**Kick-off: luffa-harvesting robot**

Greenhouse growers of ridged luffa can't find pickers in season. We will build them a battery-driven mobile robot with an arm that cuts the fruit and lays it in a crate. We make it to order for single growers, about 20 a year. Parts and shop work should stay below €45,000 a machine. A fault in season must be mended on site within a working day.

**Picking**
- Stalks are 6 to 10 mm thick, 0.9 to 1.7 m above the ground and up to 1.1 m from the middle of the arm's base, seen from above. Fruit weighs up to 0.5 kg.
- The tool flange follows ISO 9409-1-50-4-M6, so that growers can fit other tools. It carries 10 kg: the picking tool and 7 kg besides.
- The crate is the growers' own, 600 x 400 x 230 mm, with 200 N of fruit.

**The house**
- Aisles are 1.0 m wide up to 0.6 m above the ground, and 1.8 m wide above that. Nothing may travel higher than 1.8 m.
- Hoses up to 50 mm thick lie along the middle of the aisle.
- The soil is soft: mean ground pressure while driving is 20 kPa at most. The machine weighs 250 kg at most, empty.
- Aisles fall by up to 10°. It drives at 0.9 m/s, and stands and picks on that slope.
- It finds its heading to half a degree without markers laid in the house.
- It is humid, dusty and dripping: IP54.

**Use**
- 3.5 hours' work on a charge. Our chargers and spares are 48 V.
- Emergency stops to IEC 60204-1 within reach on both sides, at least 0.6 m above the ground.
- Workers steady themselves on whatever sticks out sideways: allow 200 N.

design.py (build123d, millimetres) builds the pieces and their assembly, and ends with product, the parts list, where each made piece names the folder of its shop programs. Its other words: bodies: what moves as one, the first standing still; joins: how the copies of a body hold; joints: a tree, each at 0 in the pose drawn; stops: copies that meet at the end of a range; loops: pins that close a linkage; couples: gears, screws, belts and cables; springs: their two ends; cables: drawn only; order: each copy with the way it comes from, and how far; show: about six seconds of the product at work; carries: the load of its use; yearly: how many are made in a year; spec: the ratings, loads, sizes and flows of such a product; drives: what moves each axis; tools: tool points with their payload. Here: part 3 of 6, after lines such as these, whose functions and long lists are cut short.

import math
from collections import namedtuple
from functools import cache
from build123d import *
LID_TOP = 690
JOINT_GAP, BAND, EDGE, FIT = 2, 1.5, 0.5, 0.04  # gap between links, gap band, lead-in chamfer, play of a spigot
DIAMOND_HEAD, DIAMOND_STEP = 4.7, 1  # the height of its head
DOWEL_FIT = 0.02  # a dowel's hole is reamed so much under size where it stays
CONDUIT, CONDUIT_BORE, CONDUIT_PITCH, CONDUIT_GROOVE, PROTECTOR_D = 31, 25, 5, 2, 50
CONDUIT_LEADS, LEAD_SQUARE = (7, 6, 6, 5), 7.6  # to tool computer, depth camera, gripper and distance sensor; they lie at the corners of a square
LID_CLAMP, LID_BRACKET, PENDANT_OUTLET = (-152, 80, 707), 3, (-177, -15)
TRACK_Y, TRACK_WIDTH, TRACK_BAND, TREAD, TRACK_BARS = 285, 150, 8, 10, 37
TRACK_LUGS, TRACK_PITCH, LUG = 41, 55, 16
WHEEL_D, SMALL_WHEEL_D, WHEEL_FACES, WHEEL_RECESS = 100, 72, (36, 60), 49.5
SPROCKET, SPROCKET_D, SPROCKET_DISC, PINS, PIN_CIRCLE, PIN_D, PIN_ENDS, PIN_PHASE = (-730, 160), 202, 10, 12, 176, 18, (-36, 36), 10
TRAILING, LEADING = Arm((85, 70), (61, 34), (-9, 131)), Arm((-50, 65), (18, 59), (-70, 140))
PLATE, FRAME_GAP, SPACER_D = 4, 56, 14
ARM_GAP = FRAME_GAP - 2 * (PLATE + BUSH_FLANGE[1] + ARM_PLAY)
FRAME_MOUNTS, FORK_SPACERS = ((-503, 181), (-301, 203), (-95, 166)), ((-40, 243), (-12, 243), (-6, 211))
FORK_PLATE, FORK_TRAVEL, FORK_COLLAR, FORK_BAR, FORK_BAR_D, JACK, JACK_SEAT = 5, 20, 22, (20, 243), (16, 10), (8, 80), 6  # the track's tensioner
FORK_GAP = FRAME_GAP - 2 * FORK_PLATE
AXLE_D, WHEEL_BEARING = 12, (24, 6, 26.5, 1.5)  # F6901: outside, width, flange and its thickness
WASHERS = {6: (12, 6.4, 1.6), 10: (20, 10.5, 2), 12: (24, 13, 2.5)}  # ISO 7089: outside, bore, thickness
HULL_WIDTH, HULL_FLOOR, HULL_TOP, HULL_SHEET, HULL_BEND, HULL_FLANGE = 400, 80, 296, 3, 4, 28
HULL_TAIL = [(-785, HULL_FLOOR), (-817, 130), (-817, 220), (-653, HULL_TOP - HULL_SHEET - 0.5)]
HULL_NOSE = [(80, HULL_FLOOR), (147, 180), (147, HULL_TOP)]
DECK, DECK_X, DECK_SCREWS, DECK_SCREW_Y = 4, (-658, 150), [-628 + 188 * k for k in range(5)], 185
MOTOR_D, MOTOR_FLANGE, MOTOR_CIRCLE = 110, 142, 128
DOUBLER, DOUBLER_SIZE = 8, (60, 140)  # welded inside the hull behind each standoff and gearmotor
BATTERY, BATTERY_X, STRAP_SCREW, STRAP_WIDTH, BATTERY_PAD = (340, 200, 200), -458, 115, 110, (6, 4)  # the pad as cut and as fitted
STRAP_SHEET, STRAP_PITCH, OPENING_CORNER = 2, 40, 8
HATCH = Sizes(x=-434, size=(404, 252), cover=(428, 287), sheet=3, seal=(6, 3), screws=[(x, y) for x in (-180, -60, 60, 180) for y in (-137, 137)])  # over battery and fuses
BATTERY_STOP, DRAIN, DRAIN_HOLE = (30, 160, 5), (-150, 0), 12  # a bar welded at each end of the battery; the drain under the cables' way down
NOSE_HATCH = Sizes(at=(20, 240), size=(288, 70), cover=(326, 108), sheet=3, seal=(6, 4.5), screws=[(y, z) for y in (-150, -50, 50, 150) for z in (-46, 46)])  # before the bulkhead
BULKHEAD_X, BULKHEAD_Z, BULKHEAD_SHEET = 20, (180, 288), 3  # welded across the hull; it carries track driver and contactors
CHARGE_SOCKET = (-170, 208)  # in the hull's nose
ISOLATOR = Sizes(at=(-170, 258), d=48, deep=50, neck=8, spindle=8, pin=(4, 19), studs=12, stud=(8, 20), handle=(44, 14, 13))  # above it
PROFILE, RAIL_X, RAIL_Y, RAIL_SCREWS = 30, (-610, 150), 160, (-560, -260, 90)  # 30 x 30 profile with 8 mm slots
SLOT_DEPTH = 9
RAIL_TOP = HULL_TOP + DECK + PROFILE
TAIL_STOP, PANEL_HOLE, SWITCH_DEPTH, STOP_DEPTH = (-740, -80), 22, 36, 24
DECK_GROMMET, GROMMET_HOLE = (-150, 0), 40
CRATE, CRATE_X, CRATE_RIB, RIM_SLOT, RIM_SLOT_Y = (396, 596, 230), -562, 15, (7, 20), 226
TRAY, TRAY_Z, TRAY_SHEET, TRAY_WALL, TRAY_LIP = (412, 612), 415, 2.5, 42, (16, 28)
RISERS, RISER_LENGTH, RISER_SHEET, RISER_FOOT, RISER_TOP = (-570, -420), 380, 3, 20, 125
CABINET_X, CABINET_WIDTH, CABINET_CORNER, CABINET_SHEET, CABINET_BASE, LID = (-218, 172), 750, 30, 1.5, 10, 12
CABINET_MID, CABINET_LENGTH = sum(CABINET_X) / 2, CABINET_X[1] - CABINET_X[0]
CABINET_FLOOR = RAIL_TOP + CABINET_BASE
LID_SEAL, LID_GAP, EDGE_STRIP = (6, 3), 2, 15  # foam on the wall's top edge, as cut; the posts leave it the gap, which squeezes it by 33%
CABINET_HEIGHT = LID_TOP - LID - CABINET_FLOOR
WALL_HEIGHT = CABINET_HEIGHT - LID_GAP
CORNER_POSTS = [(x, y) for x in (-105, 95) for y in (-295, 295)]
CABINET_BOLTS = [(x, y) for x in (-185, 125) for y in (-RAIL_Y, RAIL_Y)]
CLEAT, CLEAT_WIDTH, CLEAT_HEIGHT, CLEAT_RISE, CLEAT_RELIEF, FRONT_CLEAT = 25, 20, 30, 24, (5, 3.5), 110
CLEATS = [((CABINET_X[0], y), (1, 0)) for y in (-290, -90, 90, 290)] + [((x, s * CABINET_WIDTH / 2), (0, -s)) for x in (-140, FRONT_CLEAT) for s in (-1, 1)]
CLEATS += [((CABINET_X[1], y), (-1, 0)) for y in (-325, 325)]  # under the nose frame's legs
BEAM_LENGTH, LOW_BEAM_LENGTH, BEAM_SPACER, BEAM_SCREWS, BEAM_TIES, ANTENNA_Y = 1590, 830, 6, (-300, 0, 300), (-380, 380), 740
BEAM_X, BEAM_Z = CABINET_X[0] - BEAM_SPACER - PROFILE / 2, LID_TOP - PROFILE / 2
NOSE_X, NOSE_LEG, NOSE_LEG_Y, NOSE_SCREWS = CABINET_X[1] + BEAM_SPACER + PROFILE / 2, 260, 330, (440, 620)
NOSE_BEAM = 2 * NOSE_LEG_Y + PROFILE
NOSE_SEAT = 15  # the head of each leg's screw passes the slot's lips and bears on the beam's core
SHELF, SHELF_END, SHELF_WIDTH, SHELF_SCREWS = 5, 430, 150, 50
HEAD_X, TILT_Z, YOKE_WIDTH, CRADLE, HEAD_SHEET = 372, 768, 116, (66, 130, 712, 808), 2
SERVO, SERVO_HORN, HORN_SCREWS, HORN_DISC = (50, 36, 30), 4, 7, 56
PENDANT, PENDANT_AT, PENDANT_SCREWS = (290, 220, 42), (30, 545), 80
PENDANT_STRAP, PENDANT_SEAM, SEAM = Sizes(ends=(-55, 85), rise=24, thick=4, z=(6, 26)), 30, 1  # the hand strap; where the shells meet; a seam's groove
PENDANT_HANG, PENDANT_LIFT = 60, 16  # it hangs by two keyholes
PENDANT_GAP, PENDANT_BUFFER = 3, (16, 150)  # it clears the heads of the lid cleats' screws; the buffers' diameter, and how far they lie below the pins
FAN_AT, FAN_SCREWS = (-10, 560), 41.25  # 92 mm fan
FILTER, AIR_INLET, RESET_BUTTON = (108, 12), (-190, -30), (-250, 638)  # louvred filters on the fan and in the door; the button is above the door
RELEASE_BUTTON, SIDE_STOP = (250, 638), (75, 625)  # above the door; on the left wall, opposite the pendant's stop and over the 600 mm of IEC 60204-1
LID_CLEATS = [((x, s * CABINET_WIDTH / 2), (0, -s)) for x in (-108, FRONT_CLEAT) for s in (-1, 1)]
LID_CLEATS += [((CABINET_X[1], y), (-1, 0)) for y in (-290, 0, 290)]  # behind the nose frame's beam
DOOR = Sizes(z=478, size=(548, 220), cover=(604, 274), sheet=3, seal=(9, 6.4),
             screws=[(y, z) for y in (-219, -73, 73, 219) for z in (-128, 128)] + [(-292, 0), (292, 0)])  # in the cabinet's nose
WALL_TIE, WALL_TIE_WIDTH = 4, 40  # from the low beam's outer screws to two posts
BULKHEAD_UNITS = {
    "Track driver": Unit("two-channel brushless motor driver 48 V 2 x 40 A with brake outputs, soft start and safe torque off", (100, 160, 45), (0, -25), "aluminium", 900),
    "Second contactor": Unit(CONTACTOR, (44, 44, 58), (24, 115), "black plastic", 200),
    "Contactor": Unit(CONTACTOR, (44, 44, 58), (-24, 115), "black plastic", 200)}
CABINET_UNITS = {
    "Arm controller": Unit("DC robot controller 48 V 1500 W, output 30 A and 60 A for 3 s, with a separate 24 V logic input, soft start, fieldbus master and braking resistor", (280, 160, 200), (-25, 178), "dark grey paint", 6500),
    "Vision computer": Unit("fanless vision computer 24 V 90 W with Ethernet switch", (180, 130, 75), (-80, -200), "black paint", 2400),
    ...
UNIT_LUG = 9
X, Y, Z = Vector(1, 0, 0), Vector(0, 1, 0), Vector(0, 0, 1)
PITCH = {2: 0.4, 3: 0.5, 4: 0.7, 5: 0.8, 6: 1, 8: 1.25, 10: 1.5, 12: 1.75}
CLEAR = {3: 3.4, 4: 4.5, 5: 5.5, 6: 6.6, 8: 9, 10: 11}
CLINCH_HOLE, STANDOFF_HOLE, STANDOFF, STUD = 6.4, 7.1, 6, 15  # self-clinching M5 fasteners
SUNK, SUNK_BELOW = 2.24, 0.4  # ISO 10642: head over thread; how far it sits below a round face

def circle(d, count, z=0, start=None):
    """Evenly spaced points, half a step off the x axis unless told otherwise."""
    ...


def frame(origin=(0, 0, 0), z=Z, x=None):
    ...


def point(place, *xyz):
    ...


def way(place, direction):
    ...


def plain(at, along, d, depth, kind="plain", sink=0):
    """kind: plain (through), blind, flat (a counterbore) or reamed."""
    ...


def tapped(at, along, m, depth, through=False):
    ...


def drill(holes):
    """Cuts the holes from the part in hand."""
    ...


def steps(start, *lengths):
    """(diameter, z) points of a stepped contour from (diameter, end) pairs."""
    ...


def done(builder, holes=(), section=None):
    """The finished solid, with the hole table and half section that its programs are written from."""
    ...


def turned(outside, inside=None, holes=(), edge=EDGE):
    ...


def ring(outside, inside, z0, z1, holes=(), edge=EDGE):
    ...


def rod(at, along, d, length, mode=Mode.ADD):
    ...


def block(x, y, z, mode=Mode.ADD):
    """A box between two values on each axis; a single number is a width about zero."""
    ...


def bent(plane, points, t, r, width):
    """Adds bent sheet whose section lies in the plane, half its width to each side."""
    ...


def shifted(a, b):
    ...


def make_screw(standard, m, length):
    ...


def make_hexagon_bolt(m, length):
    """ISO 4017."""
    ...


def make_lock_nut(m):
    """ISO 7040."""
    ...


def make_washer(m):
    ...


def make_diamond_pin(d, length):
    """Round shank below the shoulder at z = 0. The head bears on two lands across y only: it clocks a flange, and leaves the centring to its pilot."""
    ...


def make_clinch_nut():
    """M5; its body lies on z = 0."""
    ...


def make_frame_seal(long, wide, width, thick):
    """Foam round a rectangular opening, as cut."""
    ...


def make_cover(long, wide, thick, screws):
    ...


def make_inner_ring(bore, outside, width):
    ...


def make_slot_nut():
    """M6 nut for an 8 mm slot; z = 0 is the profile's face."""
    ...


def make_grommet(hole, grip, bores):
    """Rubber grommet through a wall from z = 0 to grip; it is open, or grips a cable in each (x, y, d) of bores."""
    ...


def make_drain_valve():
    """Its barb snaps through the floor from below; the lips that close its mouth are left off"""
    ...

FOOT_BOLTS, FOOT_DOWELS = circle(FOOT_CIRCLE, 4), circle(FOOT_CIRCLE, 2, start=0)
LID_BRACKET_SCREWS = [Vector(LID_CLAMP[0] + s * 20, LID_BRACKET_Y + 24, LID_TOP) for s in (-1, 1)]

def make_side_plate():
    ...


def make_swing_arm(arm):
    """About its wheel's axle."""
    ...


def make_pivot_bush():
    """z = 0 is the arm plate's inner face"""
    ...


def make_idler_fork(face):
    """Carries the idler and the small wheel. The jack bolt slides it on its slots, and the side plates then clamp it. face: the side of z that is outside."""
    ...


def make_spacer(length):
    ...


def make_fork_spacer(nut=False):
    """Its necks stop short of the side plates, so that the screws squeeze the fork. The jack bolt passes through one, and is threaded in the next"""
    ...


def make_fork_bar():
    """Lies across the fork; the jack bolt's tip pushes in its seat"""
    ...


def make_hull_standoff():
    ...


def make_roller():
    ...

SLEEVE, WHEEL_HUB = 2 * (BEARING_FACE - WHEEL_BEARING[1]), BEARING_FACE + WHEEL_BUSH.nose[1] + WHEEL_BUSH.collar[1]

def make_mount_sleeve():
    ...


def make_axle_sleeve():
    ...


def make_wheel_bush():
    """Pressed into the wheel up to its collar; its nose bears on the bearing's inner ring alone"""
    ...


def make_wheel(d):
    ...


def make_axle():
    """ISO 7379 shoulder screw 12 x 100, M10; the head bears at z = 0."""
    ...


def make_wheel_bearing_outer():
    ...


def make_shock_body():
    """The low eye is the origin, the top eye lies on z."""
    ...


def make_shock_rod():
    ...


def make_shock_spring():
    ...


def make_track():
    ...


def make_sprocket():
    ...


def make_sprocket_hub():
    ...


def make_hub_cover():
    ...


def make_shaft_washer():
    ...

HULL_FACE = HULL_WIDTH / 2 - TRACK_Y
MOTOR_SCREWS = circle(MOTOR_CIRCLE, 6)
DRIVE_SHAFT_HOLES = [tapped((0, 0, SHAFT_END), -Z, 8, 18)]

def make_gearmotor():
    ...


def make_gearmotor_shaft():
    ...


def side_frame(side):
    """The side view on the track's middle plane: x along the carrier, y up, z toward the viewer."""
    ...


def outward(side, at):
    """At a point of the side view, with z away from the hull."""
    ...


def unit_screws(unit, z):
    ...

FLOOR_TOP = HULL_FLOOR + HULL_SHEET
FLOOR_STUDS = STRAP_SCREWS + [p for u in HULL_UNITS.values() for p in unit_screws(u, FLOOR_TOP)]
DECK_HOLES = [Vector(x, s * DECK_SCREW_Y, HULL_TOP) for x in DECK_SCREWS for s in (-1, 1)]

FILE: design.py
HATCH_PLACE, NOSE_HATCH_PLACE = Pos(HATCH.x, 0, HULL_TOP), frame((HULL_NOSE[1][0], *NOSE_HATCH.at), X, Y)
BULKHEAD = frame((BULKHEAD_X + BULKHEAD_SHEET, 0, NOSE_HATCH.at[1]), X, -Z)  # on its front face, x downward
BULKHEAD_STUDS = [p for u in BULKHEAD_UNITS.values() for p in unit_screws(u, 0)]


def on_line(a, b, z):
    """The point of the side view at height z between two others."""
    return a[0] + (b[0] - a[0]) * (z - a[1]) / (b[1] - a[1]), z


def make_hull_tub():
    half = HULL_WIDTH / 2
    holes = [plain(p, -Z, CLINCH_HOLE, HULL_SHEET) for p in DECK_HOLES] + [plain(p, -Z, 5, HULL_SHEET) for p in FLOOR_STUDS]
    low, high = HULL_FLOOR + HULL_SHEET + HULL_BEND + 1, HULL_TOP - HULL_SHEET - HULL_BEND - 1  # the outline leaves the bends square, and the weld fills the notch
    (x0, _), tail_low, tail_high, (x1, _) = HULL_TAIL
    (x2, _), nose_low, (x3, _) = HULL_NOSE
    with BuildPart() as tub:
        bent(Plane.YZ.offset(-340), [(HULL_FLANGE - half, HULL_TOP), (-half, HULL_TOP), (-half, HULL_FLOOR), (half, HULL_FLOOR), (half, HULL_TOP), (half - HULL_FLANGE, HULL_TOP)], HULL_SHEET, HULL_BEND, 1000)
        with BuildSketch(Plane.XZ) as side:
            Polygon((x0, HULL_FLOOR - 1), (x2, HULL_FLOOR - 1), (x2, low), on_line(*HULL_NOSE[:2], low), nose_low, (x3, HULL_TOP + 1), (x1, HULL_TOP + 1), (x1, high),
                    on_line(*HULL_TAIL[2:], high), tail_high, tail_low, on_line(*HULL_TAIL[:2], low), (x0, low), align=None)
            fillet([v for v in side.vertices() if (round(v.X), round(v.Y)) in (nose_low, tail_high, tail_low)], HULL_BEND)
        extrude(amount=HULL_WIDTH, both=True, mode=Mode.INTERSECT)
        for (x, z), d in [(SPROCKET, MOTOR_D)] + [(p, CLEAR[10]) for p in FRAME_MOUNTS] + [(shifted(SPROCKET, (p.X, p.Y)), CLEAR[6]) for p in MOTOR_SCREWS]:
            rod((x, -HULL_WIDTH, z), Y, d, 2 * HULL_WIDTH, Mode.SUBTRACT)
        drill(holes + [plain((*DRAIN, FLOOR_TOP), -Z, DRAIN_HOLE, HULL_SHEET)])
    return done(tub, holes)


def make_bulkhead():
    holes = [plain(p, -Z, 5, BULKHEAD_SHEET) for p in BULKHEAD_STUDS]
    with BuildPart() as bulkhead:
        block([NOSE_HATCH.at[1] - z for z in BULKHEAD_Z], HULL_WIDTH - 2 * HULL_SHEET, (-BULKHEAD_SHEET, 0))
        drill(holes)
    return done(bulkhead, holes)


def make_battery_stop():
    high, wide, thick = BATTERY_STOP
    with BuildPart() as stop:
        block((0, high), wide, (0, thick))
    return done(stop)


def make_mount_doubler():
    with BuildPart() as doubler:
        with BuildSketch():
            RectangleRounded(*DOUBLER_SIZE, 8)
            Circle(CLEAR[10] / 2, mode=Mode.SUBTRACT)
        extrude(amount=DOUBLER)
    return done(doubler)


def make_motor_doubler():
    return ring(MOTOR_FLANGE + 2, MOTOR_D + 1, 0, DOUBLER, [tapped(p + Z * DOUBLER, -Z, 6, DOUBLER, True) for p in MOTOR_SCREWS], edge=0)


def tail_deck(x, y):
    """A place on the sloping tail deck's outer face."""
    (x0, z0), (x1, z1) = HULL_TAIL[2:]
    along = Vector(x1 - x0, 0, z1 - z0).normalized()
    up = along.cross(Y)
    return frame(Vector(x0, y, z0) + along * ((x - x0) / along.X) + up * HULL_SHEET, up, along)


def make_hull_tail():
    with BuildPart() as tail:
        bent(Plane.XZ, HULL_TAIL, HULL_SHEET, HULL_BEND, HULL_WIDTH)
        drill([plain(tail_deck(*TAIL_STOP).position, way(tail_deck(*TAIL_STOP), -Z), PANEL_HOLE + 0.3, HULL_SHEET + 1)])
    return done(tail)


CHARGE_SEAT, ISOLATOR_SEAT = (frame((HULL_NOSE[1][0] + HULL_SHEET, *at), X, Y) for at in (CHARGE_SOCKET, ISOLATOR.at))
ISOLATOR_PIN = Vector(0, ISOLATOR.pin[1])

def make_hull_nose():
    holes = [plain(point(NOSE_HATCH_PLACE, *p, HULL_SHEET), -X, STANDOFF_HOLE, HULL_SHEET) for p in NOSE_HATCH.screws]
    with BuildPart() as nose:
        bent(Plane.XZ, HULL_NOSE[::-1], HULL_SHEET, HULL_BEND, HULL_WIDTH)
        with BuildSketch(Plane(NOSE_HATCH_PLACE)):
            RectangleRounded(*NOSE_HATCH.size, OPENING_CORNER)
        extrude(amount=HULL_SHEET, mode=Mode.SUBTRACT)
        drill(holes + [plain(seat.position, -X, PANEL_HOLE + 0.3, HULL_SHEET + 1) for seat in (CHARGE_SEAT, ISOLATOR_SEAT)])
        drill([plain(point(ISOLATOR_SEAT, ISOLATOR_PIN), -X, ISOLATOR.pin[0] + 0.3, HULL_SHEET + 1)])
    return done(nose, holes)


def make_nose_hatch():
    return make_cover(*NOSE_HATCH.cover, NOSE_HATCH.sheet, NOSE_HATCH.screws)


def make_nose_hatch_seal():
    return make_frame_seal(*NOSE_HATCH.size, *NOSE_HATCH.seal)


def make_deck():
    holes = [plain(point(HATCH_PLACE, *p, DECK), -Z, STANDOFF_HOLE, DECK) for p in HATCH.screws]
    with BuildPart() as deck:
        with BuildSketch(Plane.XY.offset(HULL_TOP)):
            with Locations((sum(DECK_X) / 2, 0)):
                RectangleRounded(DECK_X[1] - DECK_X[0], HULL_WIDTH, 6)
            with Locations((HATCH.x, 0)):
                RectangleRounded(*HATCH.size, OPENING_CORNER, mode=Mode.SUBTRACT)
            with Locations([(p.X, p.Y) for p in DECK_HOLES]):
                Circle(CLEAR[5] / 2, mode=Mode.SUBTRACT)
            with Locations([(x, s * RAIL_Y) for x in RAIL_SCREWS for s in (-1, 1)]):
                Circle(CLEAR[6] / 2, mode=Mode.SUBTRACT)
            with Locations(DECK_GROMMET):
                Circle(GROMMET_HOLE / 2, mode=Mode.SUBTRACT)
        extrude(amount=DECK)
        drill(holes)
    return done(deck, holes)


def make_hatch():
    return make_cover(*HATCH.cover, HATCH.sheet, HATCH.screws)


def make_hatch_seal():
    return make_frame_seal(*HATCH.size, *HATCH.seal)


def make_cable_boot():
    """Foam sleeve round the cables between deck and cabinet, 42 long before it is fitted"""
    return ring(GROMMET_HOLE + 32, GROMMET_HOLE + 6, 0, PROFILE, edge=0)


def make_battery_pad():
    with BuildPart() as pad:
        block(STRAP_WIDTH - 10, BATTERY[1] - 20, (0, BATTERY_PAD[0]))
    return done(pad)


def make_battery():
    with BuildPart() as battery:
        block(BATTERY[0], BATTERY[1], (0, BATTERY[2]))
        fillet(battery.edges().filter_by(Axis.X), 6)
        for y in (-40, 40):
            rod((BATTERY[0] / 2, y, 120), X, 16, 12)
    return battery.part


def make_battery_strap():
    """One half, about the middle of the battery's underside: the whole is too deep for the brake."""
    half, foot, top = BATTERY[1] / 2 + 1, STRAP_SCREW + 9, BATTERY[2] + BATTERY_PAD[1]
    with BuildPart() as strap:
        bent(Plane.YZ, [(0, top), (half, top), (half, 0), (foot, 0)], STRAP_SHEET, 2, STRAP_WIDTH)
        drill([plain((s * STRAP_PITCH, STRAP_SCREW, 0), Z, CLEAR[5], STRAP_SHEET) for s in (-1, 1)])
    return done(strap)


def make_unit(unit):
    long, wide, high = unit.size
    with BuildPart() as box:
        block(long, wide, (0, high))
        chamfer(box.edges().group_by(Axis.Z)[-1], 2)
        block(min(long, 30), wide + 2 * UNIT_LUG + 12, (0, 3))
        drill([plain((0, s * (wide / 2 + UNIT_LUG), 0), Z, CLEAR[5], 3) for s in (-1, 1)])
    return box.part


def make_panel_switch(head, deep=SWITCH_DEPTH):
    """22 mm panel switch; the panel's face is z = 0."""
    return turned(steps(-deep, (19, -12), (PANEL_HOLE, 0), (29, 6), (18, 12), (head, 24)), edge=1)


ISOLATOR_BACK, SPINDLE_TOP = -HULL_SHEET - ISOLATOR.deep, ISOLATOR.neck + ISOLATOR.spindle
SPINDLE_THREAD = [tapped(Z * SPINDLE_TOP, -Z, 4, 9)]


def make_isolator():
    """It is fitted from behind the sheet, whose outer face is z = 0, and a pin keeps it from turning. Each M8 stud has its lug and nut"""
    i = ISOLATOR
    with BuildPart() as switch:
        add(turned(steps(ISOLATOR_BACK, (i.d, -HULL_SHEET), (PANEL_HOLE, i.neck))))
        block(i.spindle, i.spindle, (i.neck, SPINDLE_TOP))
        rod(ISOLATOR_PIN, -Z, i.pin[0], HULL_SHEET)
        for s in (-1, 1):
            rod((s * i.studs, 0, ISOLATOR_BACK), -Z, *i.stud)
            rod((s * i.studs, 0, ISOLATOR_BACK), -Z, 2 * i.stud[0], 14)
        drill(SPINDLE_THREAD)
    return switch.part


def make_isolator_handle():
    (long, wide, high), foot = ISOLATOR.handle, ISOLATOR.neck + 1
    with BuildPart() as handle:
        with BuildSketch(Plane.XY.offset(foot)):
            SlotOverall(long, wide, rotation=90)
            Circle(PANEL_HOLE / 2)
        extrude(amount=high)
        block(ISOLATOR.spindle + 0.1, ISOLATOR.spindle + 0.1, (foot, SPINDLE_TOP), Mode.SUBTRACT)
        drill([plain(Z * SPINDLE_TOP, Z, CLEAR[4], high)])
    return handle.part


# ================================================================ tray, crate and cabinet
def profile_section():
    """30 x 30 aluminium profile with 8 mm slots: outline and core hole."""
    h = PROFILE / 2
    side = [(h - 1, h), (4, h), (4, h - 2.2), (8.2, h - 2.2), (8.2, h - 5), (4.5, h - SLOT_DEPTH), (-4.5, h - SLOT_DEPTH), (-8.2, h - 5), (-8.2, h - 2.2), (-4, h - 2.2), (-4, h), (1 - h, h)]
    return [(round(v.X, 3), round(v.Y, 3)) for k in range(4) for v in (Vector(*p).rotate(Axis.Z, 90 * k) for p in side)], 6.8


def make_profile(length, tap_ends=(), cross=()):
    """Along z from 0. tap_ends: the ends whose core is tapped M8; cross: where M6 screws pass through along y."""
    outline, core = profile_section()
    holes = [tapped((0, 0, z), -Z if z else Z, 8, 24, True) for z in tap_ends]
    holes += [plain((0, PROFILE / 2, z), -Y, 12.5, SLOT_DEPTH, "flat") for z in cross] + [plain((0, PROFILE / 2 - SLOT_DEPTH, z), -Y, CLEAR[6], PROFILE - 2 * SLOT_DEPTH) for z in cross]
    with BuildPart() as bar:
        with BuildSketch():
            Polygon(*outline, align=None)
            Circle(core / 2, mode=Mode.SUBTRACT)
        extrude(amount=length)
        if holes:
            drill(holes)
    return done(bar, holes)


def make_rail():
    return make_profile(RAIL_X[1] - RAIL_X[0])


def make_cabinet_post():
    return make_profile(CABINET_HEIGHT, (0, CABINET_HEIGHT))


def make_low_beam():
    return make_profile(LOW_BEAM_LENGTH)


def make_antenna_beam():
    return make_profile(BEAM_LENGTH, cross=[BEAM_LENGTH / 2 + y for y in BEAM_TIES])


def make_nose_leg():
    return make_profile(NOSE_LEG, (NOSE_LEG,))


def make_nose_beam():
    legs = (PROFILE / 2, NOSE_BEAM - PROFILE / 2)
    holes = [plain((0, PROFILE / 2, z), -Y, NOSE_SEAT, SLOT_DEPTH, "flat") for z in legs] + [plain((0, PROFILE / 2 - SLOT_DEPTH, z), -Y, 8.4, PROFILE - SLOT_DEPTH) for z in legs]
    with BuildPart() as bar:
        add(make_profile(NOSE_BEAM))
        drill(holes)
    return done(bar, holes)


def make_beam_spacer():
    return ring(20, CLEAR[6], 0, BEAM_SPACER, edge=0)


def make_end_cap():
    with BuildPart() as cap:
        with BuildSketch():
            RectangleRounded(PROFILE, PROFILE, 2)
        extrude(amount=3)
        rod((0, 0, 0), -Z, profile_section()[1] + 0.08, 10)
    return cap.part


RISER_HEIGHT = TRAY_Z - RAIL_TOP


def make_tray_riser():
    """Z section across the rails; the foot points toward -x."""
    holes = [plain((RISER_FOOT, s * RISER_TOP, RISER_HEIGHT), -Z, CLINCH_HOLE, RISER_SHEET) for s in (-1, 1)]
    with BuildPart() as riser:
        bent(Plane.XZ, [(-RISER_FOOT - 12, 0), (0, 0), (0, RISER_HEIGHT - RISER_SHEET), (RISER_FOOT + 12, RISER_HEIGHT - RISER_SHEET)], RISER_SHEET, 4, RISER_LENGTH)
        drill(holes + [plain((-RISER_FOOT, s * RAIL_Y, 0), Z, CLEAR[6], RISER_SHEET) for s in (-1, 1)])
    return done(riser, holes)


TRAY_HOLES = [Vector(x + RISER_FOOT - CRATE_X, s * RISER_TOP) for x in RISERS for s in (-1, 1)]


def make_tray():
    (out, up), t = TRAY_LIP, TRAY_SHEET
    with BuildPart() as tray:
        for plane, across, along in ((Plane.XZ, TRAY[0] / 2, TRAY[1]), (Plane.YZ, TRAY[1] / 2, TRAY[0])):
            width = along - 2 * t - 8
            bent(plane, [(-across - out, TRAY_WALL + up), (-across, TRAY_WALL), (-across, 0), (across, 0), (across, TRAY_WALL), (across + out, TRAY_WALL + up)], t, 3, width)
            for s in (-1, 1):  # ears that close the flared corners
                rise = plane.x_dir * s * out + Z * up
                inward = Z * out - plane.x_dir * s * up
                root, top = plane.x_dir * s * across + Z * TRAY_WALL + rise * 0.1, plane.x_dir * s * across + Z * TRAY_WALL + rise
                ear = Face(Wire.make_polygon([root - plane.z_dir * width / 2, root + plane.z_dir * width / 2, top + plane.z_dir * (width / 2 + out), top - plane.z_dir * (width / 2 + out)]))
                extrude(ear, amount=t, dir=inward.normalized())
        drill([plain(p, Z, CLEAR[5], t) for p in TRAY_HOLES])
    return done(tray)


def make_crate():
    long, wide, high = CRATE
    body = (long - 2 * CRATE_RIB, wide - 2 * CRATE_RIB)
    with BuildPart() as crate:
        with BuildSketch():
            RectangleRounded(*body, 8)
        extrude(amount=high)
        for z, thick in ((high - 6, 6), (high - 36, 3), (high - 58, 3), (high - 118, 3), (high - 172, 3), (22, 3)):
            with BuildSketch(Plane.XY.offset(z)):
                RectangleRounded(long, wide, 14)
                if 22 < z < high - 100:
                    Rectangle(222, wide + 2, mode=Mode.SUBTRACT)
                    Rectangle(long + 2, 422, mode=Mode.SUBTRACT)
            extrude(amount=thick)
        for s in (-1, 1):
            for x, low in ((40, high - 35), (112, 23), (165, 23)):
                block((s * x - 1.5, s * x + 1.5), wide - 1, (low, high - 1))
            for y, low in ((70, high - 35), (212, 23), (265, 23)):
                block(long - 1, (s * y - 1.5, s * y + 1.5), (low, high - 1))
        block(130, wide - 0.5, (high - 52, high - 34))
        for x in (-38, 38):
            block((x - 4, x + 4), wide, (high - 44, high - 38), Mode.SUBTRACT)
            block((x - 5, x + 5), body[1] + 12, (high - 45, high - 37))
        with BuildSketch(Plane.XY.offset(high)):  # slots for a lid's catches
            with GridLocations(long - CRATE_RIB, 2 * RIM_SLOT_Y, 2, 2):
                Rectangle(*RIM_SLOT)
        extrude(amount=-6, mode=Mode.SUBTRACT)
        with BuildSketch(Plane.XY.offset(8)):
            RectangleRounded(body[0] - 5, body[1] - 5, 6)
        extrude(amount=high, mode=Mode.SUBTRACT)
        block(body[0] - 16, body[1] - 16, (0, 5), Mode.SUBTRACT)
    return crate.part


def cabinet_outline(z, grow=0):
    with BuildSketch(Plane.XY.offset(z), mode=Mode.PRIVATE) as outline:
        with Locations((CABINET_MID, 0)):
            RectangleRounded(CABINET_LENGTH + 2 * grow, CABINET_WIDTH + 2 * grow, CABINET_CORNER + grow)
    return outline.sketch


def cleat_place(at, inward):
    return frame(Vector(*at, CABINET_FLOOR) + Vector(*inward) * CABINET_SHEET, Z, Vector(*inward))


def lid_cleat_place(at, inward):
    return frame(Vector(*at, LID_TOP - LID) + Vector(*inward) * CABINET_SHEET, -Z, Vector(*inward))


CLEAT_PLACES = [cleat_place(*c) for c in CLEATS] + [lid_cleat_place(*c) for c in LID_CLEATS]
CLEAT_SCREWS = [(point(place, -CABINET_SHEET, 0, CLEAT_RISE), way(place, -X)) for place in CLEAT_PLACES]
LID_CLEAT_SCREWS = [point(lid_cleat_place(*c), CLEAT / 2, 0, -LID) for c in LID_CLEATS]


def make_cabinet_base():
    holes = [tapped(p, -Z, 5, CABINET_BASE, True) for u in CABINET_UNITS.values() for p in unit_screws(u, CABINET_FLOOR)]
    holes += [plain(point(cleat_place(*c), CLEAT / 2, 0, 0), -Z, CLEAR[5], CABINET_BASE) for c in CLEATS]
    holes += [plain((*p, CABINET_FLOOR), -Z, CLEAR[6], CABINET_BASE) for p in CABINET_BOLTS]
    with BuildPart() as base:
        extrude(cabinet_outline(RAIL_TOP), amount=CABINET_BASE)
        drill(holes + [plain(Vector(*p) + Z * CABINET_FLOOR, -Z, CLEAR[8], CABINET_BASE) for p in CORNER_POSTS + FOOT_BOLTS])
        rod((*DECK_GROMMET, RAIL_TOP), Z, GROMMET_HOLE, CABINET_BASE, Mode.SUBTRACT)
    return done(base, holes)


def make_cleat():
    """Ties the wall to the base or the lid; x points away from the wall. The lid's seal, or the sealant at the wall's foot, runs on through its relief."""
    holes = [tapped((CLEAT / 2, 0, 0), Z, 5, 12), tapped((0, 0, CLEAT_RISE), X, 4, 9)]
    with BuildPart() as cleat:
        block((0, CLEAT), CLEAT_WIDTH, (0, CLEAT_HEIGHT))
        block((0, CLEAT_RELIEF[0]), CLEAT_WIDTH, (0, CLEAT_RELIEF[1]), Mode.SUBTRACT)
        drill(holes)
    return done(cleat, holes)


BEAM_SPOTS = [(Vector(CABINET_X[0], y, BEAM_Z - PROFILE), -X) for y in BEAM_SCREWS]
NOSE_SPOTS = [(Vector(CABINET_X[1], s * NOSE_LEG_Y, z), X) for s in (-1, 1) for z in NOSE_SCREWS]
PENDANT_SPOTS = [Vector(PENDANT_AT[0] + s * PENDANT_SCREWS, -CABINET_WIDTH / 2, PENDANT_AT[1] + PENDANT_HANG) for s in (-1, 1)]
FAN_SPOTS = [Vector(FAN_AT[0] + s * FAN_SCREWS, CABINET_WIDTH / 2, FAN_AT[1] + s * FAN_SCREWS) for s in (-1, 1)]
WALL_GROMMETS, WALL_GROMMET = [(Vector(CABINET_X[0], -120, 385), -X), (Vector(CABINET_X[1], -120, 635), X), (Vector(-160, -CABINET_WIDTH / 2, 575), -Y)], 24
WALL_BORES = ([(0, 0, 8)], [(-4, 0, 5), (5, 0, 3)], [(0, 0, 5)])
TOOL_LEADS = [(s * LEAD_SQUARE / 2, t * LEAD_SQUARE / 2, d) for (s, t), d in zip(((-1, 1), (-1, -1), (1, -1), (1, 1)), CONDUIT_LEADS)]
LID_GROMMETS = [(LID_CLAMP[:2], CONDUIT_BORE, TOOL_LEADS), (PENDANT_OUTLET, 20, [(0, 0, 9)])]  # place, hole and the grommet's bores
RESET_SEAT, RELEASE_SEAT = (frame((CABINET_X[1], *at), X) for at in (RESET_BUTTON, RELEASE_BUTTON))
SIDE_STOP_SEAT, FAN_PLACE = (frame((x, CABINET_WIDTH / 2, z), Y, -X) for x, z in (SIDE_STOP, FAN_AT))
FILTER_SCREWS = [Vector(-s * FAN_SCREWS, s * FAN_SCREWS) for s in (-1, 1)]
DOOR_PLACE = frame((CABINET_X[1] - CABINET_SHEET, 0, DOOR.z), X, Y)
TIE_SPOT = Vector(CORNER_POSTS[0][0], -CORNER_POSTS[0][1] - PROFILE / 2)


def air_slots(place, depth):
    """Cuts the slots behind a filter"""
    with BuildSketch(Plane(place), mode=Mode.PRIVATE) as slots:
        with GridLocations(0, 10, 1, 7):
            SlotOverall(64, 6)
    extrude(slots.sketch, amount=-depth, mode=Mode.SUBTRACT)


def make_filter():
    """Its back lies on z = 0, y is up. The louvres slope down and out; the mat behind them is left out"""
    size, deep = FILTER
    with BuildPart() as grille:
        with BuildSketch():
            RectangleRounded(size, size, 5)
        extrude(amount=deep)
        block(70, 80, (0, 4), Mode.SUBTRACT)
        with BuildSketch(Plane.YZ):
            with GridLocations(10, 0, 7, 1):
                Polygon((0, 4), (7, 4), (-1, deep), (-8, deep), align=None)
        extrude(amount=35, both=True, mode=Mode.SUBTRACT)
        drill([plain(p, Z, CLEAR[5], deep) for p in FILTER_SCREWS])
    return grille.part


def make_cabinet_wall():
    (x0, x1), half, t = CABINET_X, CABINET_WIDTH / 2, CABINET_SHEET
    with BuildPart() as wall:
        bent(Plane.XY.offset(CABINET_FLOOR + WALL_HEIGHT / 2), [(x1, 0.2), (x1, half), (x0, half), (x0, -half), (x1, -half), (x1, -0.2)], t, CABINET_CORNER - t, WALL_HEIGHT)
        cuts = [plain(p, -n, CLEAR[4], 2 * t) for p, n in CLEAT_SCREWS] + [plain(seat.position, way(seat, -Z), PANEL_HOLE + 0.3, 2 * t) for seat in (RESET_SEAT, RELEASE_SEAT, SIDE_STOP_SEAT)]
        cuts += [plain(p, -n, CLEAR[6], 2 * t) for p, n in BEAM_SPOTS + NOSE_SPOTS] + [plain(p, -n, WALL_GROMMET, 2 * t) for p, n in WALL_GROMMETS]
        drill(cuts + [plain(p, Y, CLEAR[5], 2 * t) for p in PENDANT_SPOTS] + [plain(p, -Y, CLEAR[4], 2 * t) for p in FAN_SPOTS])
        air_slots(FAN_PLACE, t)
        with BuildSketch(Plane(DOOR_PLACE)):
            RectangleRounded(*DOOR.size, OPENING_CORNER)
            with Locations(DOOR.screws):
                Circle(STANDOFF_HOLE / 2)
        extrude(amount=t, mode=Mode.SUBTRACT)
    return done(wall)


def make_door():
    holes = [plain(p + Vector(*AIR_INLET, DOOR.sheet), -Z, CLINCH_HOLE, DOOR.sheet) for p in FILTER_SCREWS]
    with BuildPart() as door:
        add(make_cover(*DOOR.cover, DOOR.sheet, DOOR.screws))
        air_slots(Pos(*AIR_INLET, DOOR.sheet), DOOR.sheet)
        drill(holes)
    return done(door, holes)


def make_door_seal():
    return make_frame_seal(*DOOR.size, *DOOR.seal)


def make_wall_tie():
    x, y = CABINET_X[0] + CABINET_SHEET, TIE_SPOT.Y - WALL_TIE
    with BuildPart() as tie:
        bent(Plane.XY, [(x, BEAM_SCREWS[-1] + 14), (x, y), (TIE_SPOT.X + 14, y)], WALL_TIE, 5, WALL_TIE_WIDTH)
        drill([plain((x, BEAM_SCREWS[-1], 0), X, CLEAR[6], WALL_TIE)])
        with BuildSketch(Plane.XZ.offset(-TIE_SPOT.Y)):
            with Locations((TIE_SPOT.X, 0)):
                SlotOverall(CLEAR[6] + 4, CLEAR[6])
        extrude(amount=WALL_TIE, mode=Mode.SUBTRACT)
    return done(tie)


def make_cabinet_lid():
    holes = [plain((*p, LID_TOP), -Z, CLEAR[8], LID, sink=SUNK * 8) for p in CORNER_POSTS] + [plain(p + Z * LID_TOP, -Z, CLEAR[8], LID) for p in FOOT_BOLTS]
    holes += [plain(p + Z * LID_TOP, -Z, 8 - DOWEL_FIT, LID, "reamed") for p in FOOT_DOWELS] + [tapped(p, -Z, 5, LID, True) for p in LID_BRACKET_SCREWS]
    holes += [plain(p, -Z, CLEAR[5], LID, sink=SUNK * 5) for p in LID_CLEAT_SCREWS]
    with BuildPart() as lid:
        extrude(cabinet_outline(LID_TOP - LID), amount=LID)
        for at, d in [((0, 0), 60)] + [(at, hole) for at, hole, _ in LID_GROMMETS]:
            rod((*at, LID_TOP), -Z, d, LID, Mode.SUBTRACT)
        drill(holes)
    return done(lid, holes)


def make_lid_seal():
    """As cut"""
    width, thick = LID_SEAL
    with BuildPart() as seal:
        extrude(cabinet_outline(LID_TOP - LID - thick) - cabinet_outline(LID_TOP - LID - thick, -width), amount=thick)
    return done(seal)


def make_edge_strip():
    low = LID_TOP - 1 - EDGE_STRIP
    with BuildPart() as edge:
        extrude(cabinet_outline(low, 1.5) - cabinet_outline(low), amount=EDGE_STRIP)
    return edge.part


FAN_HOLES = [tapped(p - Y * CABINET_SHEET, -Y, 4, 12) for p in FAN_SPOTS]


def make_fan():
    x, z = FAN_AT
    y = CABINET_WIDTH / 2 - CABINET_SHEET
    with BuildPart() as fan:
        block((x - 46, x + 46), (y - 25, y), (z - 46, z + 46))
        rod((x, y, z), -Y, 88, 25, Mode.SUBTRACT)
        rod((x, y - 2, z), -Y, 36, 21)
        block((x - 45, x + 45), (y - 5, y - 2), (z - 3, z + 3))
        drill(FAN_HOLES)
    return fan.part


SCREEN, SCREEN_AT, PENDANT_STOP = (208, 160), (-16, -2), (120, 86)
PENDANT_KEYS = [(x, 46 - 19 * k) for x in (108, 128) for k in range(7)] + [(62, 94), (84, 94)]


def make_pendant():
    """Its back lies on z = 0."""
    wide, high, deep = PENDANT
    with BuildPart() as case:
        with BuildSketch():
            RectangleRounded(wide, high, 16)
        extrude(amount=deep)
        chamfer(case.edges().group_by(Axis.Z)[-1], 4)
        with BuildSketch(Plane.XY.offset(PENDANT_SEAM)):
            Rectangle(wide + 2, high + 2)
            RectangleRounded(wide - 2 * SEAM, high - 2 * SEAM, 16 - SEAM, mode=Mode.SUBTRACT)
        extrude(amount=SEAM, mode=Mode.SUBTRACT)
        strap, side = PENDANT_STRAP, 1 - wide / 2
        with BuildSketch(Plane.XY.offset(strap.z[0])):
            for inset, mode in ((0, Mode.ADD), (strap.thick, Mode.SUBTRACT)):
                ends = (side, strap.ends[0] + 2 * inset), (side, strap.ends[1] - 2 * inset)
                with BuildLine():
                    SagittaArc(*ends, strap.rise + strap.thick - inset)
                    Line(*ends)
                make_face(mode=mode)
        extrude(amount=strap.z[1] - strap.z[0])
        with BuildSketch(Plane.XY.offset(deep)):
            with Locations(SCREEN_AT):
                Rectangle(*SCREEN)
        extrude(amount=-3, mode=Mode.SUBTRACT)
        for s in (-1, 1):  # keyholes
            x, top, low = s * PENDANT_SCREWS, PENDANT_HANG - 0.5, PENDANT_HANG - PENDANT_LIFT
            for z, width in ((0, 9), (3, 16)):
                with BuildSketch(Plane.XY.offset(z)):
                    with Locations((x, (top + low) / 2)):
                        SlotCenterToCenter(top - low, width, rotation=90)
                extrude(amount=9 - z, mode=Mode.SUBTRACT)
            rod((x, low, 0), Z, 16, 9, Mode.SUBTRACT)
    return case.part


def make_pendant_pin():
    """Its foot keeps the pendant off the wall"""
    gap = PENDANT_GAP
    return turned(steps(0, (14, gap), (8, gap + 3.5), (14, gap + 8)), holes=[tapped((0, 0, 0), Z, 5, gap + 8, True)])


def make_pendant_screen():
    with BuildPart() as screen:
        block(SCREEN[0], SCREEN[1], (0, 2))
    return screen.part


def make_antenna_mount():
    """Base with the seam of its rubber boot, and mast with a 5/8-11 UNC stud."""
    outside = [*steps(0, (84, 6), (84 - 2 * SEAM, 6 + SEAM), (84, 8)), (76, 13), (40, 15), (26, 22), (18, 22), *steps(22, (18, 108), (15.9, 120))]
    return turned(outside, holes=[plain(p, Z, CLEAR[6], 9) for p in ANTENNA_SCREWS] + [plain(p + Z * 8, Z, 12, 10, "flat") for p in ANTENNA_SCREWS])


ANTENNA_SCREWS = [Vector(0, s * 28) for s in (-1, 1)]


def make_antenna():
    with BuildPart() as antenna:
        with BuildSketch(Plane.XZ):
            with BuildLine():
                Polyline((0, 152), (0, 122), (7.95, 122), (7.95, 108), (18, 108), (22, 116), (70, 124), (75, 127), (75, 129),
                         (75 - SEAM, 129), (75 - SEAM, 129 + SEAM), (75, 129 + SEAM), (75, 132), (72, 134))
                Spline((72, 134), (48, 146), (0, 152), tangents=((-1, 1), (-1, 0)))
            make_face()
        revolve(axis=Axis.Z)
        rod((-46, 0, 122), -Z, 11, 18)  # TNC socket
        for p in circle(116, 6, 125):  # the recesses of the radome's screws
            rod(p, -Z, 7, 8, Mode.SUBTRACT)
    return antenna.part


# ---------------------------------------------------------------- camera head: origin on the shelf under the pan axis
SHELF_TOP = LID_TOP + SHELF
YOKE_FLOOR, TILT = SERVO[2] + SERVO_HORN, TILT_Z - SHELF_TOP
SERVO_FEET = [Vector(x, y) for x, y in ((-31, -12), (8, 12))]
SERVO_HOLES = [tapped(p, Z, 3, 8) for p in SERVO_FEET]
TILT_SERVO_HOLES = [tapped((x, s * 12, SERVO[2]), -Z, 3, 8) for x, s in ((-20, -1), (-20, 1))]
HORN_HOLES = [tapped((s * HORN_SCREWS, 0, SERVO[2] + SERVO_HORN), -Z, 3, 7) for s in (-1, 1)]
HEAD_CAMERA, HEAD_CAMERA_SCREWS = (44, 136, 36), 40
HEAD_CAMERA_HOLES = [tapped((0, s * HEAD_CAMERA_SCREWS, 0), Z, 4, 9) for s in (-1, 1)]
TILT_SERVO = frame((0, -YOKE_WIDTH / 2 + HEAD_SHEET + SERVO[2], TILT), -Y, X)
CRADLE_INSIDE = YOKE_WIDTH / 2 - HEAD_SHEET + SERVO_HORN


def make_head_shelf():
    holes = [plain(p + Vector(HEAD_X, 0, SHELF_TOP), -Z, CLEAR[3], SHELF) for p in SERVO_FEET]
    with BuildPart() as shelf:
        with BuildSketch(Plane.XY.offset(LID_TOP)):
            with Locations(((NOSE_X - PROFILE / 2 + SHELF_END) / 2, 0)):
                RectangleRounded(SHELF_END - NOSE_X + PROFILE / 2, SHELF_WIDTH, 10)
            with Locations((NOSE_X, -SHELF_SCREWS), (NOSE_X, SHELF_SCREWS)):
                Circle(CLEAR[6] / 2, mode=Mode.SUBTRACT)
        extrude(amount=SHELF)
        drill(holes)
    return done(shelf, holes)


def make_servo():
    """Its output turns about z."""
    long, wide, high = SERVO
    with BuildPart() as servo:
        block((14 - long, 14), wide, (0, high))
        chamfer(servo.edges().filter_by(Axis.Z), 2)
        rod((0, 0, high), -Z, 22.2, 8, Mode.SUBTRACT)
        drill(SERVO_HOLES + TILT_SERVO_HOLES)
    return servo.part


def make_servo_horn():
    return turned(steps(SERVO[2] - 7.9, (22, SERVO[2] + SERVO_HORN)), holes=HORN_HOLES)


def make_head_yoke():
    half, t = YOKE_WIDTH / 2, HEAD_SHEET
    with BuildPart() as yoke:
        bent(Plane.YZ.offset(-5), [(-half, TILT + 20), (-half, YOKE_FLOOR), (half, YOKE_FLOOR), (half, TILT + 20)], t, 2.5, 46)
        drill([plain(h.at, Z, CLEAR[3], t) for h in HORN_HOLES] + [plain(point(TILT_SERVO, h.at), -Y, CLEAR[3], t) for h in TILT_SERVO_HOLES])
        drill([plain((0, -half, TILT), Y, 23, t + 1), plain((0, half, TILT), -Y, 8.3, t + 1)])
    return done(yoke)


def make_head_cradle():
    long, _, low, high = CRADLE
    half, t = CRADLE_INSIDE, HEAD_SHEET
    with BuildPart() as cradle:
        bent(Plane.YZ, [(-half, low - SHELF_TOP), (-half, high - SHELF_TOP - t), (half, high - SHELF_TOP - t), (half, low - SHELF_TOP)], t, 2.5, long)
        drill([plain(point(TILT_SERVO, h.at), -Y, CLEAR[3], t) for h in HORN_HOLES] + [plain((0, half, TILT), Y, CLEAR[4], t)])
        drill([plain(h.at + Z * (high - SHELF_TOP), -Z, CLEAR[4], t + 1) for h in HEAD_CAMERA_HOLES])
    return done(cradle)


def make_horn_disc():
    with BuildPart() as disc:
        with BuildSketch():
            Circle(HORN_DISC / 2)
            with Locations((-HORN_SCREWS, 0), (HORN_SCREWS, 0)):
                Circle(CLEAR[3] / 2, mode=Mode.SUBTRACT)
        extrude(amount=HEAD_SHEET)
    return done(disc)


def make_tilt_pin():
    """Journal on the side away from the servo; z = 0 is the cradle's inner face."""
    return turned(steps(-9, (12, -5), (8, 0)), holes=[tapped((0, 0, 0), -Z, 4, 9, True)], edge=0.3)


def make_head_camera():
    long, wide, high = HEAD_CAMERA
    with BuildPart() as camera:
        block(long, wide, (0, high))
        fillet(camera.edges().filter_by(Axis.X), 5)
        for y in (-48, 0, 48):
            rod((long / 2, y, high / 2), -X, 16, 2, Mode.SUBTRACT)
        drill(HEAD_CAMERA_HOLES)
    return camera.part


# ================================================================ parts list, bodies, joins and order of assembly
PIECES, MAKERS, PLACES = {}, {}, {}
BODIES, JOINS, JOINTS, DRIVES, COUPLES, LOOPS, STOPS, SPRINGS, CABLES, ORDER = {"frame": []}, [], [], [], [], [], [], [], [], []
PALE_BLUE, WHITE, SATIN, BLACK, BLACK_ANODISED = "#b4cde4 paint", "white paint", "anodised aluminium", "black plastic", "#1c1c1e anodised aluminium"
ALU, SHEET_ALU, STEEL = "aluminium 6061-T6", "aluminium 5052-H32", "mild steel S235"
HERE = Location()


def xyz(v):
    return [round(c, 4) for c in v]


def made(name, maker, material, finish, folder=None, **more):
    MAKERS[name] = maker
    PIECES[name] = {"folder": folder or name.lower().replace(" ", "_"), "material": material, "finish": finish, **more}
    return name


def bought(name, maker, what, finish=None, grams=None, material=None, holes=(), **more):
    threads = [{"male": False, "d": h.d, "pitch": PITCH[h.d], "from": xyz(h.at), "to": xyz(h.at + h.along * h.thread)} for h in holes] + more.pop("threads", [])
    entry = {"bought": what, "finish": finish, "grams": grams, "material": material, "threads": threads, **more}
    MAKERS[name], PIECES[name] = maker, {k: v for k, v in entry.items() if v}
    return name


def male(d, z0, z1, pitch=None):
    return {"male": True, "d": d, "pitch": pitch or PITCH[d], "from": [0, 0, z0], "to": [0, 0, z1]}


def copy(name, place, body="frame"):
    PLACES.setdefault(name, []).append(place)
    BODIES.setdefault(body, []).append(f"{name}-{len(PLACES[name])}")
    return BODIES[body][-1]


def put(order, copies, direction=None, travel=0, **more):
    copies = [copies] if isinstance(copies, str) else list(copies)
    order.append({"put": copies, **({"from": xyz(direction), "travel": travel} if direction is not None else {}), **more})
    return copies[0] if len(copies) == 1 else copies


def group(order, name, inner, direction=None, travel=0, **more):
    order.append({"group": name, "steps": inner})
    put(order, "@" + name, direction, travel, **more)


def screw_in(order, name, seats, body, travel, then=None):
    """seats: (point, direction of the head). Those that come the same way go in one step."""
    ways = {}
    for at, out in seats:
        ways.setdefault(tuple(xyz(out)), []).append(copy(name, frame(at, out), body))
    for out, copies in ways.items():
        put(order, copies, **({"path": [xyz(Vector(out) * travel), xyz(then)]} if then else {"direction": out, "travel": travel}))


def screws(order, standard, m, length, seats, body="frame", place=HERE, travel=None, then=None, strong=None):
    """Stainless A2-70, or class 12.9 under the name that strong gives. Each that has no lock nut is set with medium threadlocker."""
    kind = strong or {"ISO4762": "Cap screw", "ISO7380": "Button screw", "ISO10642": "Countersunk screw", "ISO4026": "Set screw", "ISO4017": "Hexagon bolt"}[standard]
    maker = lambda: make_hexagon_bolt(m, length) if standard == "ISO4017" else make_screw(standard, m, length)
    name = bought(f"{kind} M{m}x{length}", maker, f"{standard} M{m}x{length}", "blackened steel" if strong else "stainless steel")
    screw_in(order, name, [(point(place, p), way(place, n)) for p, n in seats], body, travel or length + m, then)


def dowel(order, size, into, at, out, proud, body="frame", place=HERE):
    """Presses a dowel into a face, until it stands so far proud of it."""
    d, length = size
    name = bought(f"Dowel {d}x{length}", lambda: ring(d, 0, 0, length, edge=d / 10), f"ISO2338 {d}x{length}")
    pin = copy(name, place * frame(Vector(at) + out * (proud - length), out), body)
    JOINS.append([put(order, pin, way(place, out), length + 4), into, "press"])


def diamond_pin(order, size, into, at, body, place):
    """Presses one up to its shoulder into a face that looks along z, on the x axis, with its relief toward the pilot. The blind hole that it enters shuts it in."""
    d, length = size
    what = f"shouldered diamond locating pin, ground, {length} long, head {d - FIT}, shank {d - DIAMOND_STEP} m6"
    pin = copy(bought(f"Diamond pin {d}x{length}", lambda: make_diamond_pin(d, length), what, "steel", material="steel"), place * Pos(at), body)
    JOINS.append([put(order, pin, way(place, Z), length + 4), into, "press"])


def lock_nuts(order, seats, travel=20):
    screw_in(order, bought("Lock nut M5", lambda: make_lock_nut(5), "ISO7040 M5"), seats, "frame", travel)


def clinched(order, kind, sheet, places, side):
    """Presses nuts, studs or standoffs into a sheet; they come from that side along their own z."""
    maker, what = {"Clinch nut": (make_clinch_nut, "CLINCH M5"), "Clinch stud": (lambda: ring(5, 0, 0, STUD), f"STUD M5x{STUD}"),
                   "Clinch standoff": (lambda: ring(STANDOFF_HOLE, 5, 0, STANDOFF, edge=0), f"STANDOFF M5x{STANDOFF}")}[kind]
    fitted = put(order, [copy(bought(kind, maker, what), place) for place in places], way(places[0], Z * side), 20)
    JOINS.extend([each, sheet, "press"] for each in fitted)


def air_filter(order, face, m, length):
    put(order, copy(bought("Air filter", make_filter, "louvred filter grille for a 92 mm fan, with mat and gasket, IP54", "light grey plastic", 60, "ABS"), face), way(face, Z), 20)
    screws(order, "ISO7380", m, length, [(p + Z * FILTER[1], Z) for p in FILTER_SCREWS], place=face)


def covered(order, name, cover, place, stuck_to, sheet, makers, inlet=None):
    """A cover on standoffs, which squeeze its foam seal by a set amount. place: the far face of the sheet that they stand in."""
    out, seal, seat = way(place, Z), f"{name} seal", place * Pos(0, 0, STANDOFF)
    JOINS.append([put(order, copy(made(seal, makers[1], "foam", "black foam"), place * Pos(0, 0, sheet)), out, 20), stuck_to, "glue"])  # self-adhesive
    plate = copy(made(name, makers[0], SHEET_ALU, WHITE), seat)
    if inlet:
        fitted, face = [], seat * Pos(*inlet, cover.sheet)
        clinched(fitted, "Clinch nut", put(fitted, plate), [face * frame(p - Z * cover.sheet, -Z) for p in FILTER_SCREWS], 1)
        air_filter(fitted, face, 5, 20)
        group(order, name.lower(), fitted, out, 20)
    else:
        put(order, plate, out, 20)
    screws(order, "ISO7380", 5, 8, [(Vector(*p, cover.sheet), Z) for p in cover.screws], place=seat)


def hinge(name, on, moves, at, axis, span=None, **more):
    JOINTS.append({"name": name, "type": "hinge", "on": on, "moves": moves, "at": xyz(at), "axis": xyz(axis), **({"range": list(span)} if span else {}), **more})

def slot_nuts(order, seats, along, travel):
    """seats: (point on the profile's face, its normal)."""
    name = bought("Slot nut", make_slot_nut, "T-slot nut M6 for 8 mm slot", "zinc steel", 6, "steel", [tapped((0, 0, -0.4), -Z, 6, 6.6)])
    for at, out in sorted(seats, key=lambda s: s[0].dot(along)):
        put(order, copy(name, frame(at, out, along)), along, travel)


def grommet(order, hole, grip, place, body="frame", bores=()):
    cables = " and ".join(f"{d}" for _, _, d in bores)
    name, what = f"Grommet {hole}x{grip:g}" + f" for {cables}" * bool(bores), f"slit rubber grommet for {cables} mm cable" if bores else "open rubber grommet"
    bought(name, lambda: make_grommet(hole, grip, bores), f"{what}, for a {hole} mm hole in {grip:g} mm", "black rubber", material="rubber EPDM")
    return put(order, copy(name, place, body), in_place="opened")  # pinched and pushed in


def boxed(order, units, face, path, on_studs=False):
    for name, unit in units.items():
        put(order, copy(bought(name, lambda unit=unit: make_unit(unit), unit.what, unit.finish, unit.grams), face * Pos(*unit.at)), path=[xyz(v) for v in path])
        seats = [(point(face, p), way(face, Z)) for p in unit_screws(unit, 3)]
        lock_nuts(order, seats) if on_studs else screws(order, "ISO4762", 5, 10, seats)


# ---------------------------------------------------------------- hull: MIG-welded, its seams closed all round
tub = put(ORDER, copy(made("Hull tub", make_hull_tub, STEEL, WHITE), HERE))
clinched(ORDER, "Clinch stud", tub, [Pos(p - Z * HULL_SHEET) for p in FLOOR_STUDS], -1)
clinched(ORDER, "Clinch nut", tub, [frame(p - Z * HULL_SHEET, -Z) for p in DECK_HOLES], 1)
for name, maker, spots in (("Mount doubler", make_mount_doubler, FRAME_MOUNTS), ("Motor doubler", make_motor_doubler, [SPROCKET])):
    for s in (-1, 1):
        for p in spots:
            doubler = copy(made(name, maker, STEEL, WHITE), outward(s, p) * Pos(0, 0, HULL_FACE - HULL_SHEET - DOUBLER))
            JOINS.append([put(ORDER, doubler, path=[xyz(Y * -s * 60), xyz(Z * 230)]), tub, "weld"])
for s in (-1, 1):
    stop = copy(made("Battery stop", make_battery_stop, STEEL, WHITE), frame((BATTERY_X + s * (BATTERY[0] / 2 + 1), 0, FLOOR_TOP), X * s, Z))
    JOINS.append([put(ORDER, stop, Z, 230), tub, "weld"])
studded = []
bulkhead = put(studded, copy(made("Bulkhead", make_bulkhead, STEEL, WHITE), BULKHEAD))
clinched(studded, "Clinch stud", bulkhead, [BULKHEAD * Pos(p - Z * BULKHEAD_SHEET) for p in BULKHEAD_STUDS], -1)
group(ORDER, "bulkhead", studded, X, 200)
JOINS.append([bulkhead, tub, "weld"])
JOINS.append([put(ORDER, copy(made("Hull tail", make_hull_tail, STEEL, WHITE), HERE), -X, 200), tub, "weld"])
studded = []
hull_nose = put(studded, copy(made("Hull nose", make_hull_nose, STEEL, WHITE), HERE))
clinched(studded, "Clinch standoff", hull_nose, [NOSE_HATCH_PLACE * Pos(*p) for p in NOSE_HATCH.screws], -1)
group(ORDER, "hull nose", studded, X, 200)
JOINS.append([hull_nose, tub, "weld"])
bought("Drain valve", make_drain_valve, f"one-way rubber drain grommet for a {DRAIN_HOLE} mm hole", "black rubber", material="rubber EPDM")
JOINS.append([put(ORDER, copy("Drain valve", Pos(*DRAIN, HULL_FLOOR)), -Z, 20), tub, "snap"])
bought("Panel nut", lambda: ring(29, PANEL_HOLE, 0, 5), "ring nut M22x1.5", BLACK, material="PA6", threads=[{**male(PANEL_HOLE, 0, 5, 1.5), "male": False}])
NECK = [male(PANEL_HOLE, 0, -12, 1.5)]
bought("Stop button", lambda: make_panel_switch(40, STOP_DEPTH), "short one-piece emergency stop switch 22 mm, two break contacts 24 V 3 A, IP65", "red plastic", 40, threads=NECK)
bought("Charge socket", lambda: make_panel_switch(24), "two-pin charging socket 22 mm, 60 V 15 A, with screw cap, IP67", BLACK, 40, threads=NECK)
for name, seat, inward in (("Stop button", tail_deck(*TAIL_STOP), X), ("Charge socket", CHARGE_SEAT, Y)):
    put(ORDER, copy(name, seat), way(seat, Z), 50)
    put(ORDER, copy("Panel nut", seat * Pos(0, 0, -HULL_SHEET - 5)), path=[xyz(way(seat, -Z * 35)), xyz(inward * 120), [0, 0, 150]])
bought("Isolator", make_isolator, "rotary battery isolator 48 V 100 A, body 48 mm with two M8 studs, gasket and M22 neck, IP65", BLACK, 190,
       holes=SPINDLE_THREAD, threads=[male(PANEL_HOLE, ISOLATOR.neck, -HULL_SHEET, 1.5)])
put(ORDER, copy("Isolator", ISOLATOR_SEAT), path=[xyz(-X * 25), xyz(Y * 120), [0, 0, 150]])
put(ORDER, copy("Panel nut", ISOLATOR_SEAT), X, 20)
put(ORDER, copy(bought("Isolator handle", make_isolator_handle, "handle of the isolator, for an 8 mm square spindle", "red plastic", 10, "PA6"), ISOLATOR_SEAT), X, 20)
screws(ORDER, "ISO7380", 4, 12, [(Z * (ISOLATOR.neck + 1 + ISOLATOR.handle[2]), Z)], place=ISOLATOR_SEAT)

# ---------------------------------------------------------------- running gear
GEARMOTOR = "brushless gear motor 48 V 650 W 3000 rpm, planetary 30:1, with encoder and 24 V holding brake"
SHOCK_UNIT = "coil-over shock absorber 120 mm, spring 80 N/mm, preloaded 7 mm, with bushed eyes"
WHEEL_BEARING_UNIT = "flanged ball bearing F6901-2RS 12x24x6"
bought("Gearmotor", make_gearmotor, GEARMOTOR, "black paint", 6800)
bought("Gearmotor shaft", make_gearmotor_shaft, GEARMOTOR, "steel", 700, "steel", DRIVE_SHAFT_HOLES)
bought("Shock body", make_shock_body, SHOCK_UNIT, "aluminium", 110)
bought("Shock rod", make_shock_rod, SHOCK_UNIT, "chrome", 90)
bought("Shock spring", make_shock_spring, SHOCK_UNIT, "#e0341c paint", 160, "spring steel")
bought("Wheel bearing outer", make_wheel_bearing_outer, WHEEL_BEARING_UNIT, "steel", 7)
bought("Wheel bearing inner", lambda: make_inner_ring(AXLE_D, *WHEEL_BEARING[:2]), WHEEL_BEARING_UNIT, "steel", 4)
bought("Axle", make_axle, "shoulder screw ISO 7379 12x100 M10", "blackened steel", 110, "steel", threads=[male(10, -100, -116)])
bought("Axle washer", lambda: make_washer(12), "ISO7089 M12", "blackened steel")
bought("Nut washer", lambda: make_washer(10), "ISO7089 M10")
bought("Pivot bush", make_pivot_bush, "flanged self-lubricating polymer bush 14x16x5", "dark grey plastic", material="acetal (POM)")
bought("Lock nut", lambda: make_lock_nut(10), "ISO7040 M10")
bought("Track", make_track, f"corded rubber track {TRACK_WIDTH} mm wide, {TRACK_LUGS} lugs at {TRACK_PITCH} mm", "#4a443e rubber", 5500, "rubber NR")
made("Side plate", make_side_plate, STEEL, WHITE)
made("Trailing arm", lambda: make_swing_arm(TRAILING), STEEL, WHITE)
made("Leading arm", lambda: make_swing_arm(LEADING), STEEL, WHITE)
made("Idler fork", lambda: make_idler_fork(1), "steel C45", WHITE)
made("Far idler fork", lambda: make_idler_fork(-1), "steel C45", WHITE)
made("Frame spacer", lambda: make_spacer(FRAME_GAP), "stainless steel 303", "stainless steel")
made("Arm spacer", lambda: make_spacer(ARM_GAP), "stainless steel 303", "stainless steel")
made("Fork spacer", make_fork_spacer, "stainless steel 303", "stainless steel")
made("Jack nut", lambda: make_fork_spacer(True), "stainless steel 303", "stainless steel")
made("Fork bar", make_fork_bar, "stainless steel 303", "stainless steel")
made("Mount sleeve", make_mount_sleeve, "stainless steel 304", "stainless steel")
made("Axle sleeve", make_axle_sleeve, "alloy steel 42CrMo4", "zinc steel")
made("Wheel bush", make_wheel_bush, "alloy steel 42CrMo4", "zinc steel")
made("Hull standoff", make_hull_standoff, ALU, SATIN)
made("Track roller", make_roller, "acetal (POM)", "white plastic")
made("Road wheel", lambda: make_wheel(WHEEL_D), ALU, SATIN)
made("Small wheel", lambda: make_wheel(SMALL_WHEEL_D), ALU, SATIN)
made("Sprocket", make_sprocket, "ductile iron", "black paint")
made("Sprocket hub", make_sprocket_hub, "aluminium 7075-T6", BLACK_ANODISED)
made("Hub cover", make_hub_cover, SHEET_ALU, WHITE)
made("Shaft washer", make_shaft_washer, STEEL, "zinc steel")
TRACK_WHEELS = {}


def cheek(side, name, at, out, axles, body, pivot=None):
    """One plate of a swing arm, or with no pivot of the fork, with its bearings and bush pressed in. out: 1 the outer plate, -1 the inner."""
    order, toward, face = [], Y * side * out, -side * out
    z = face * (ARM_GAP + PLATE) / 2 - PLATE / 2 if pivot else face * (FORK_GAP + FORK_PLATE) / 2
    plate = put(order, copy(name, side_frame(side) * Pos(*at, z), body))
    if pivot:
        JOINS.append([put(order, copy("Pivot bush", outward(side, pivot) * frame(Z * out * ARM_GAP / 2, Z * out), body), toward, 10), plate, "press"])
    for axle, wheel_body in axles:
        place = outward(side, axle) * frame(Z * out * SLEEVE / 2, Z * out)
        rings = put(order, [copy("Wheel bearing outer", place, body), copy("Wheel bearing inner", place, wheel_body)], toward, 10)
        JOINS.append([rings[0], plate, "press"])
    return order


def wheel_pair(order, side, name, at, body, on):
    place, out = outward(side, at), Y * side
    wheels = []
    for s, half in ((1, "outer"), (-1, "inner")):
        bushed, face = [], place * frame(z=Z * s)
        wheels.append(put(bushed, copy(name, face, body)))
        JOINS.append([put(bushed, copy("Wheel bush", face, body), -out * s, 20), wheels[-1], "press"])
        group(order, f"{body} {half}", bushed, out * s, 40)
    for s, washer, m, fastener, travel in ((1, "Axle washer", 12, "Axle", 130), (-1, "Nut washer", 10, "Lock nut", 20)):
        floor = place * frame(Z * s * WHEEL_RECESS, Z * s)
        put(order, copy(washer, floor, body), out * s, 20)
        put(order, copy(fastener, floor * Pos(0, 0, WASHERS[m][2]), body), out * s, travel)
    hinge(body, on, body, place.position, Y)
    return wheels[0]
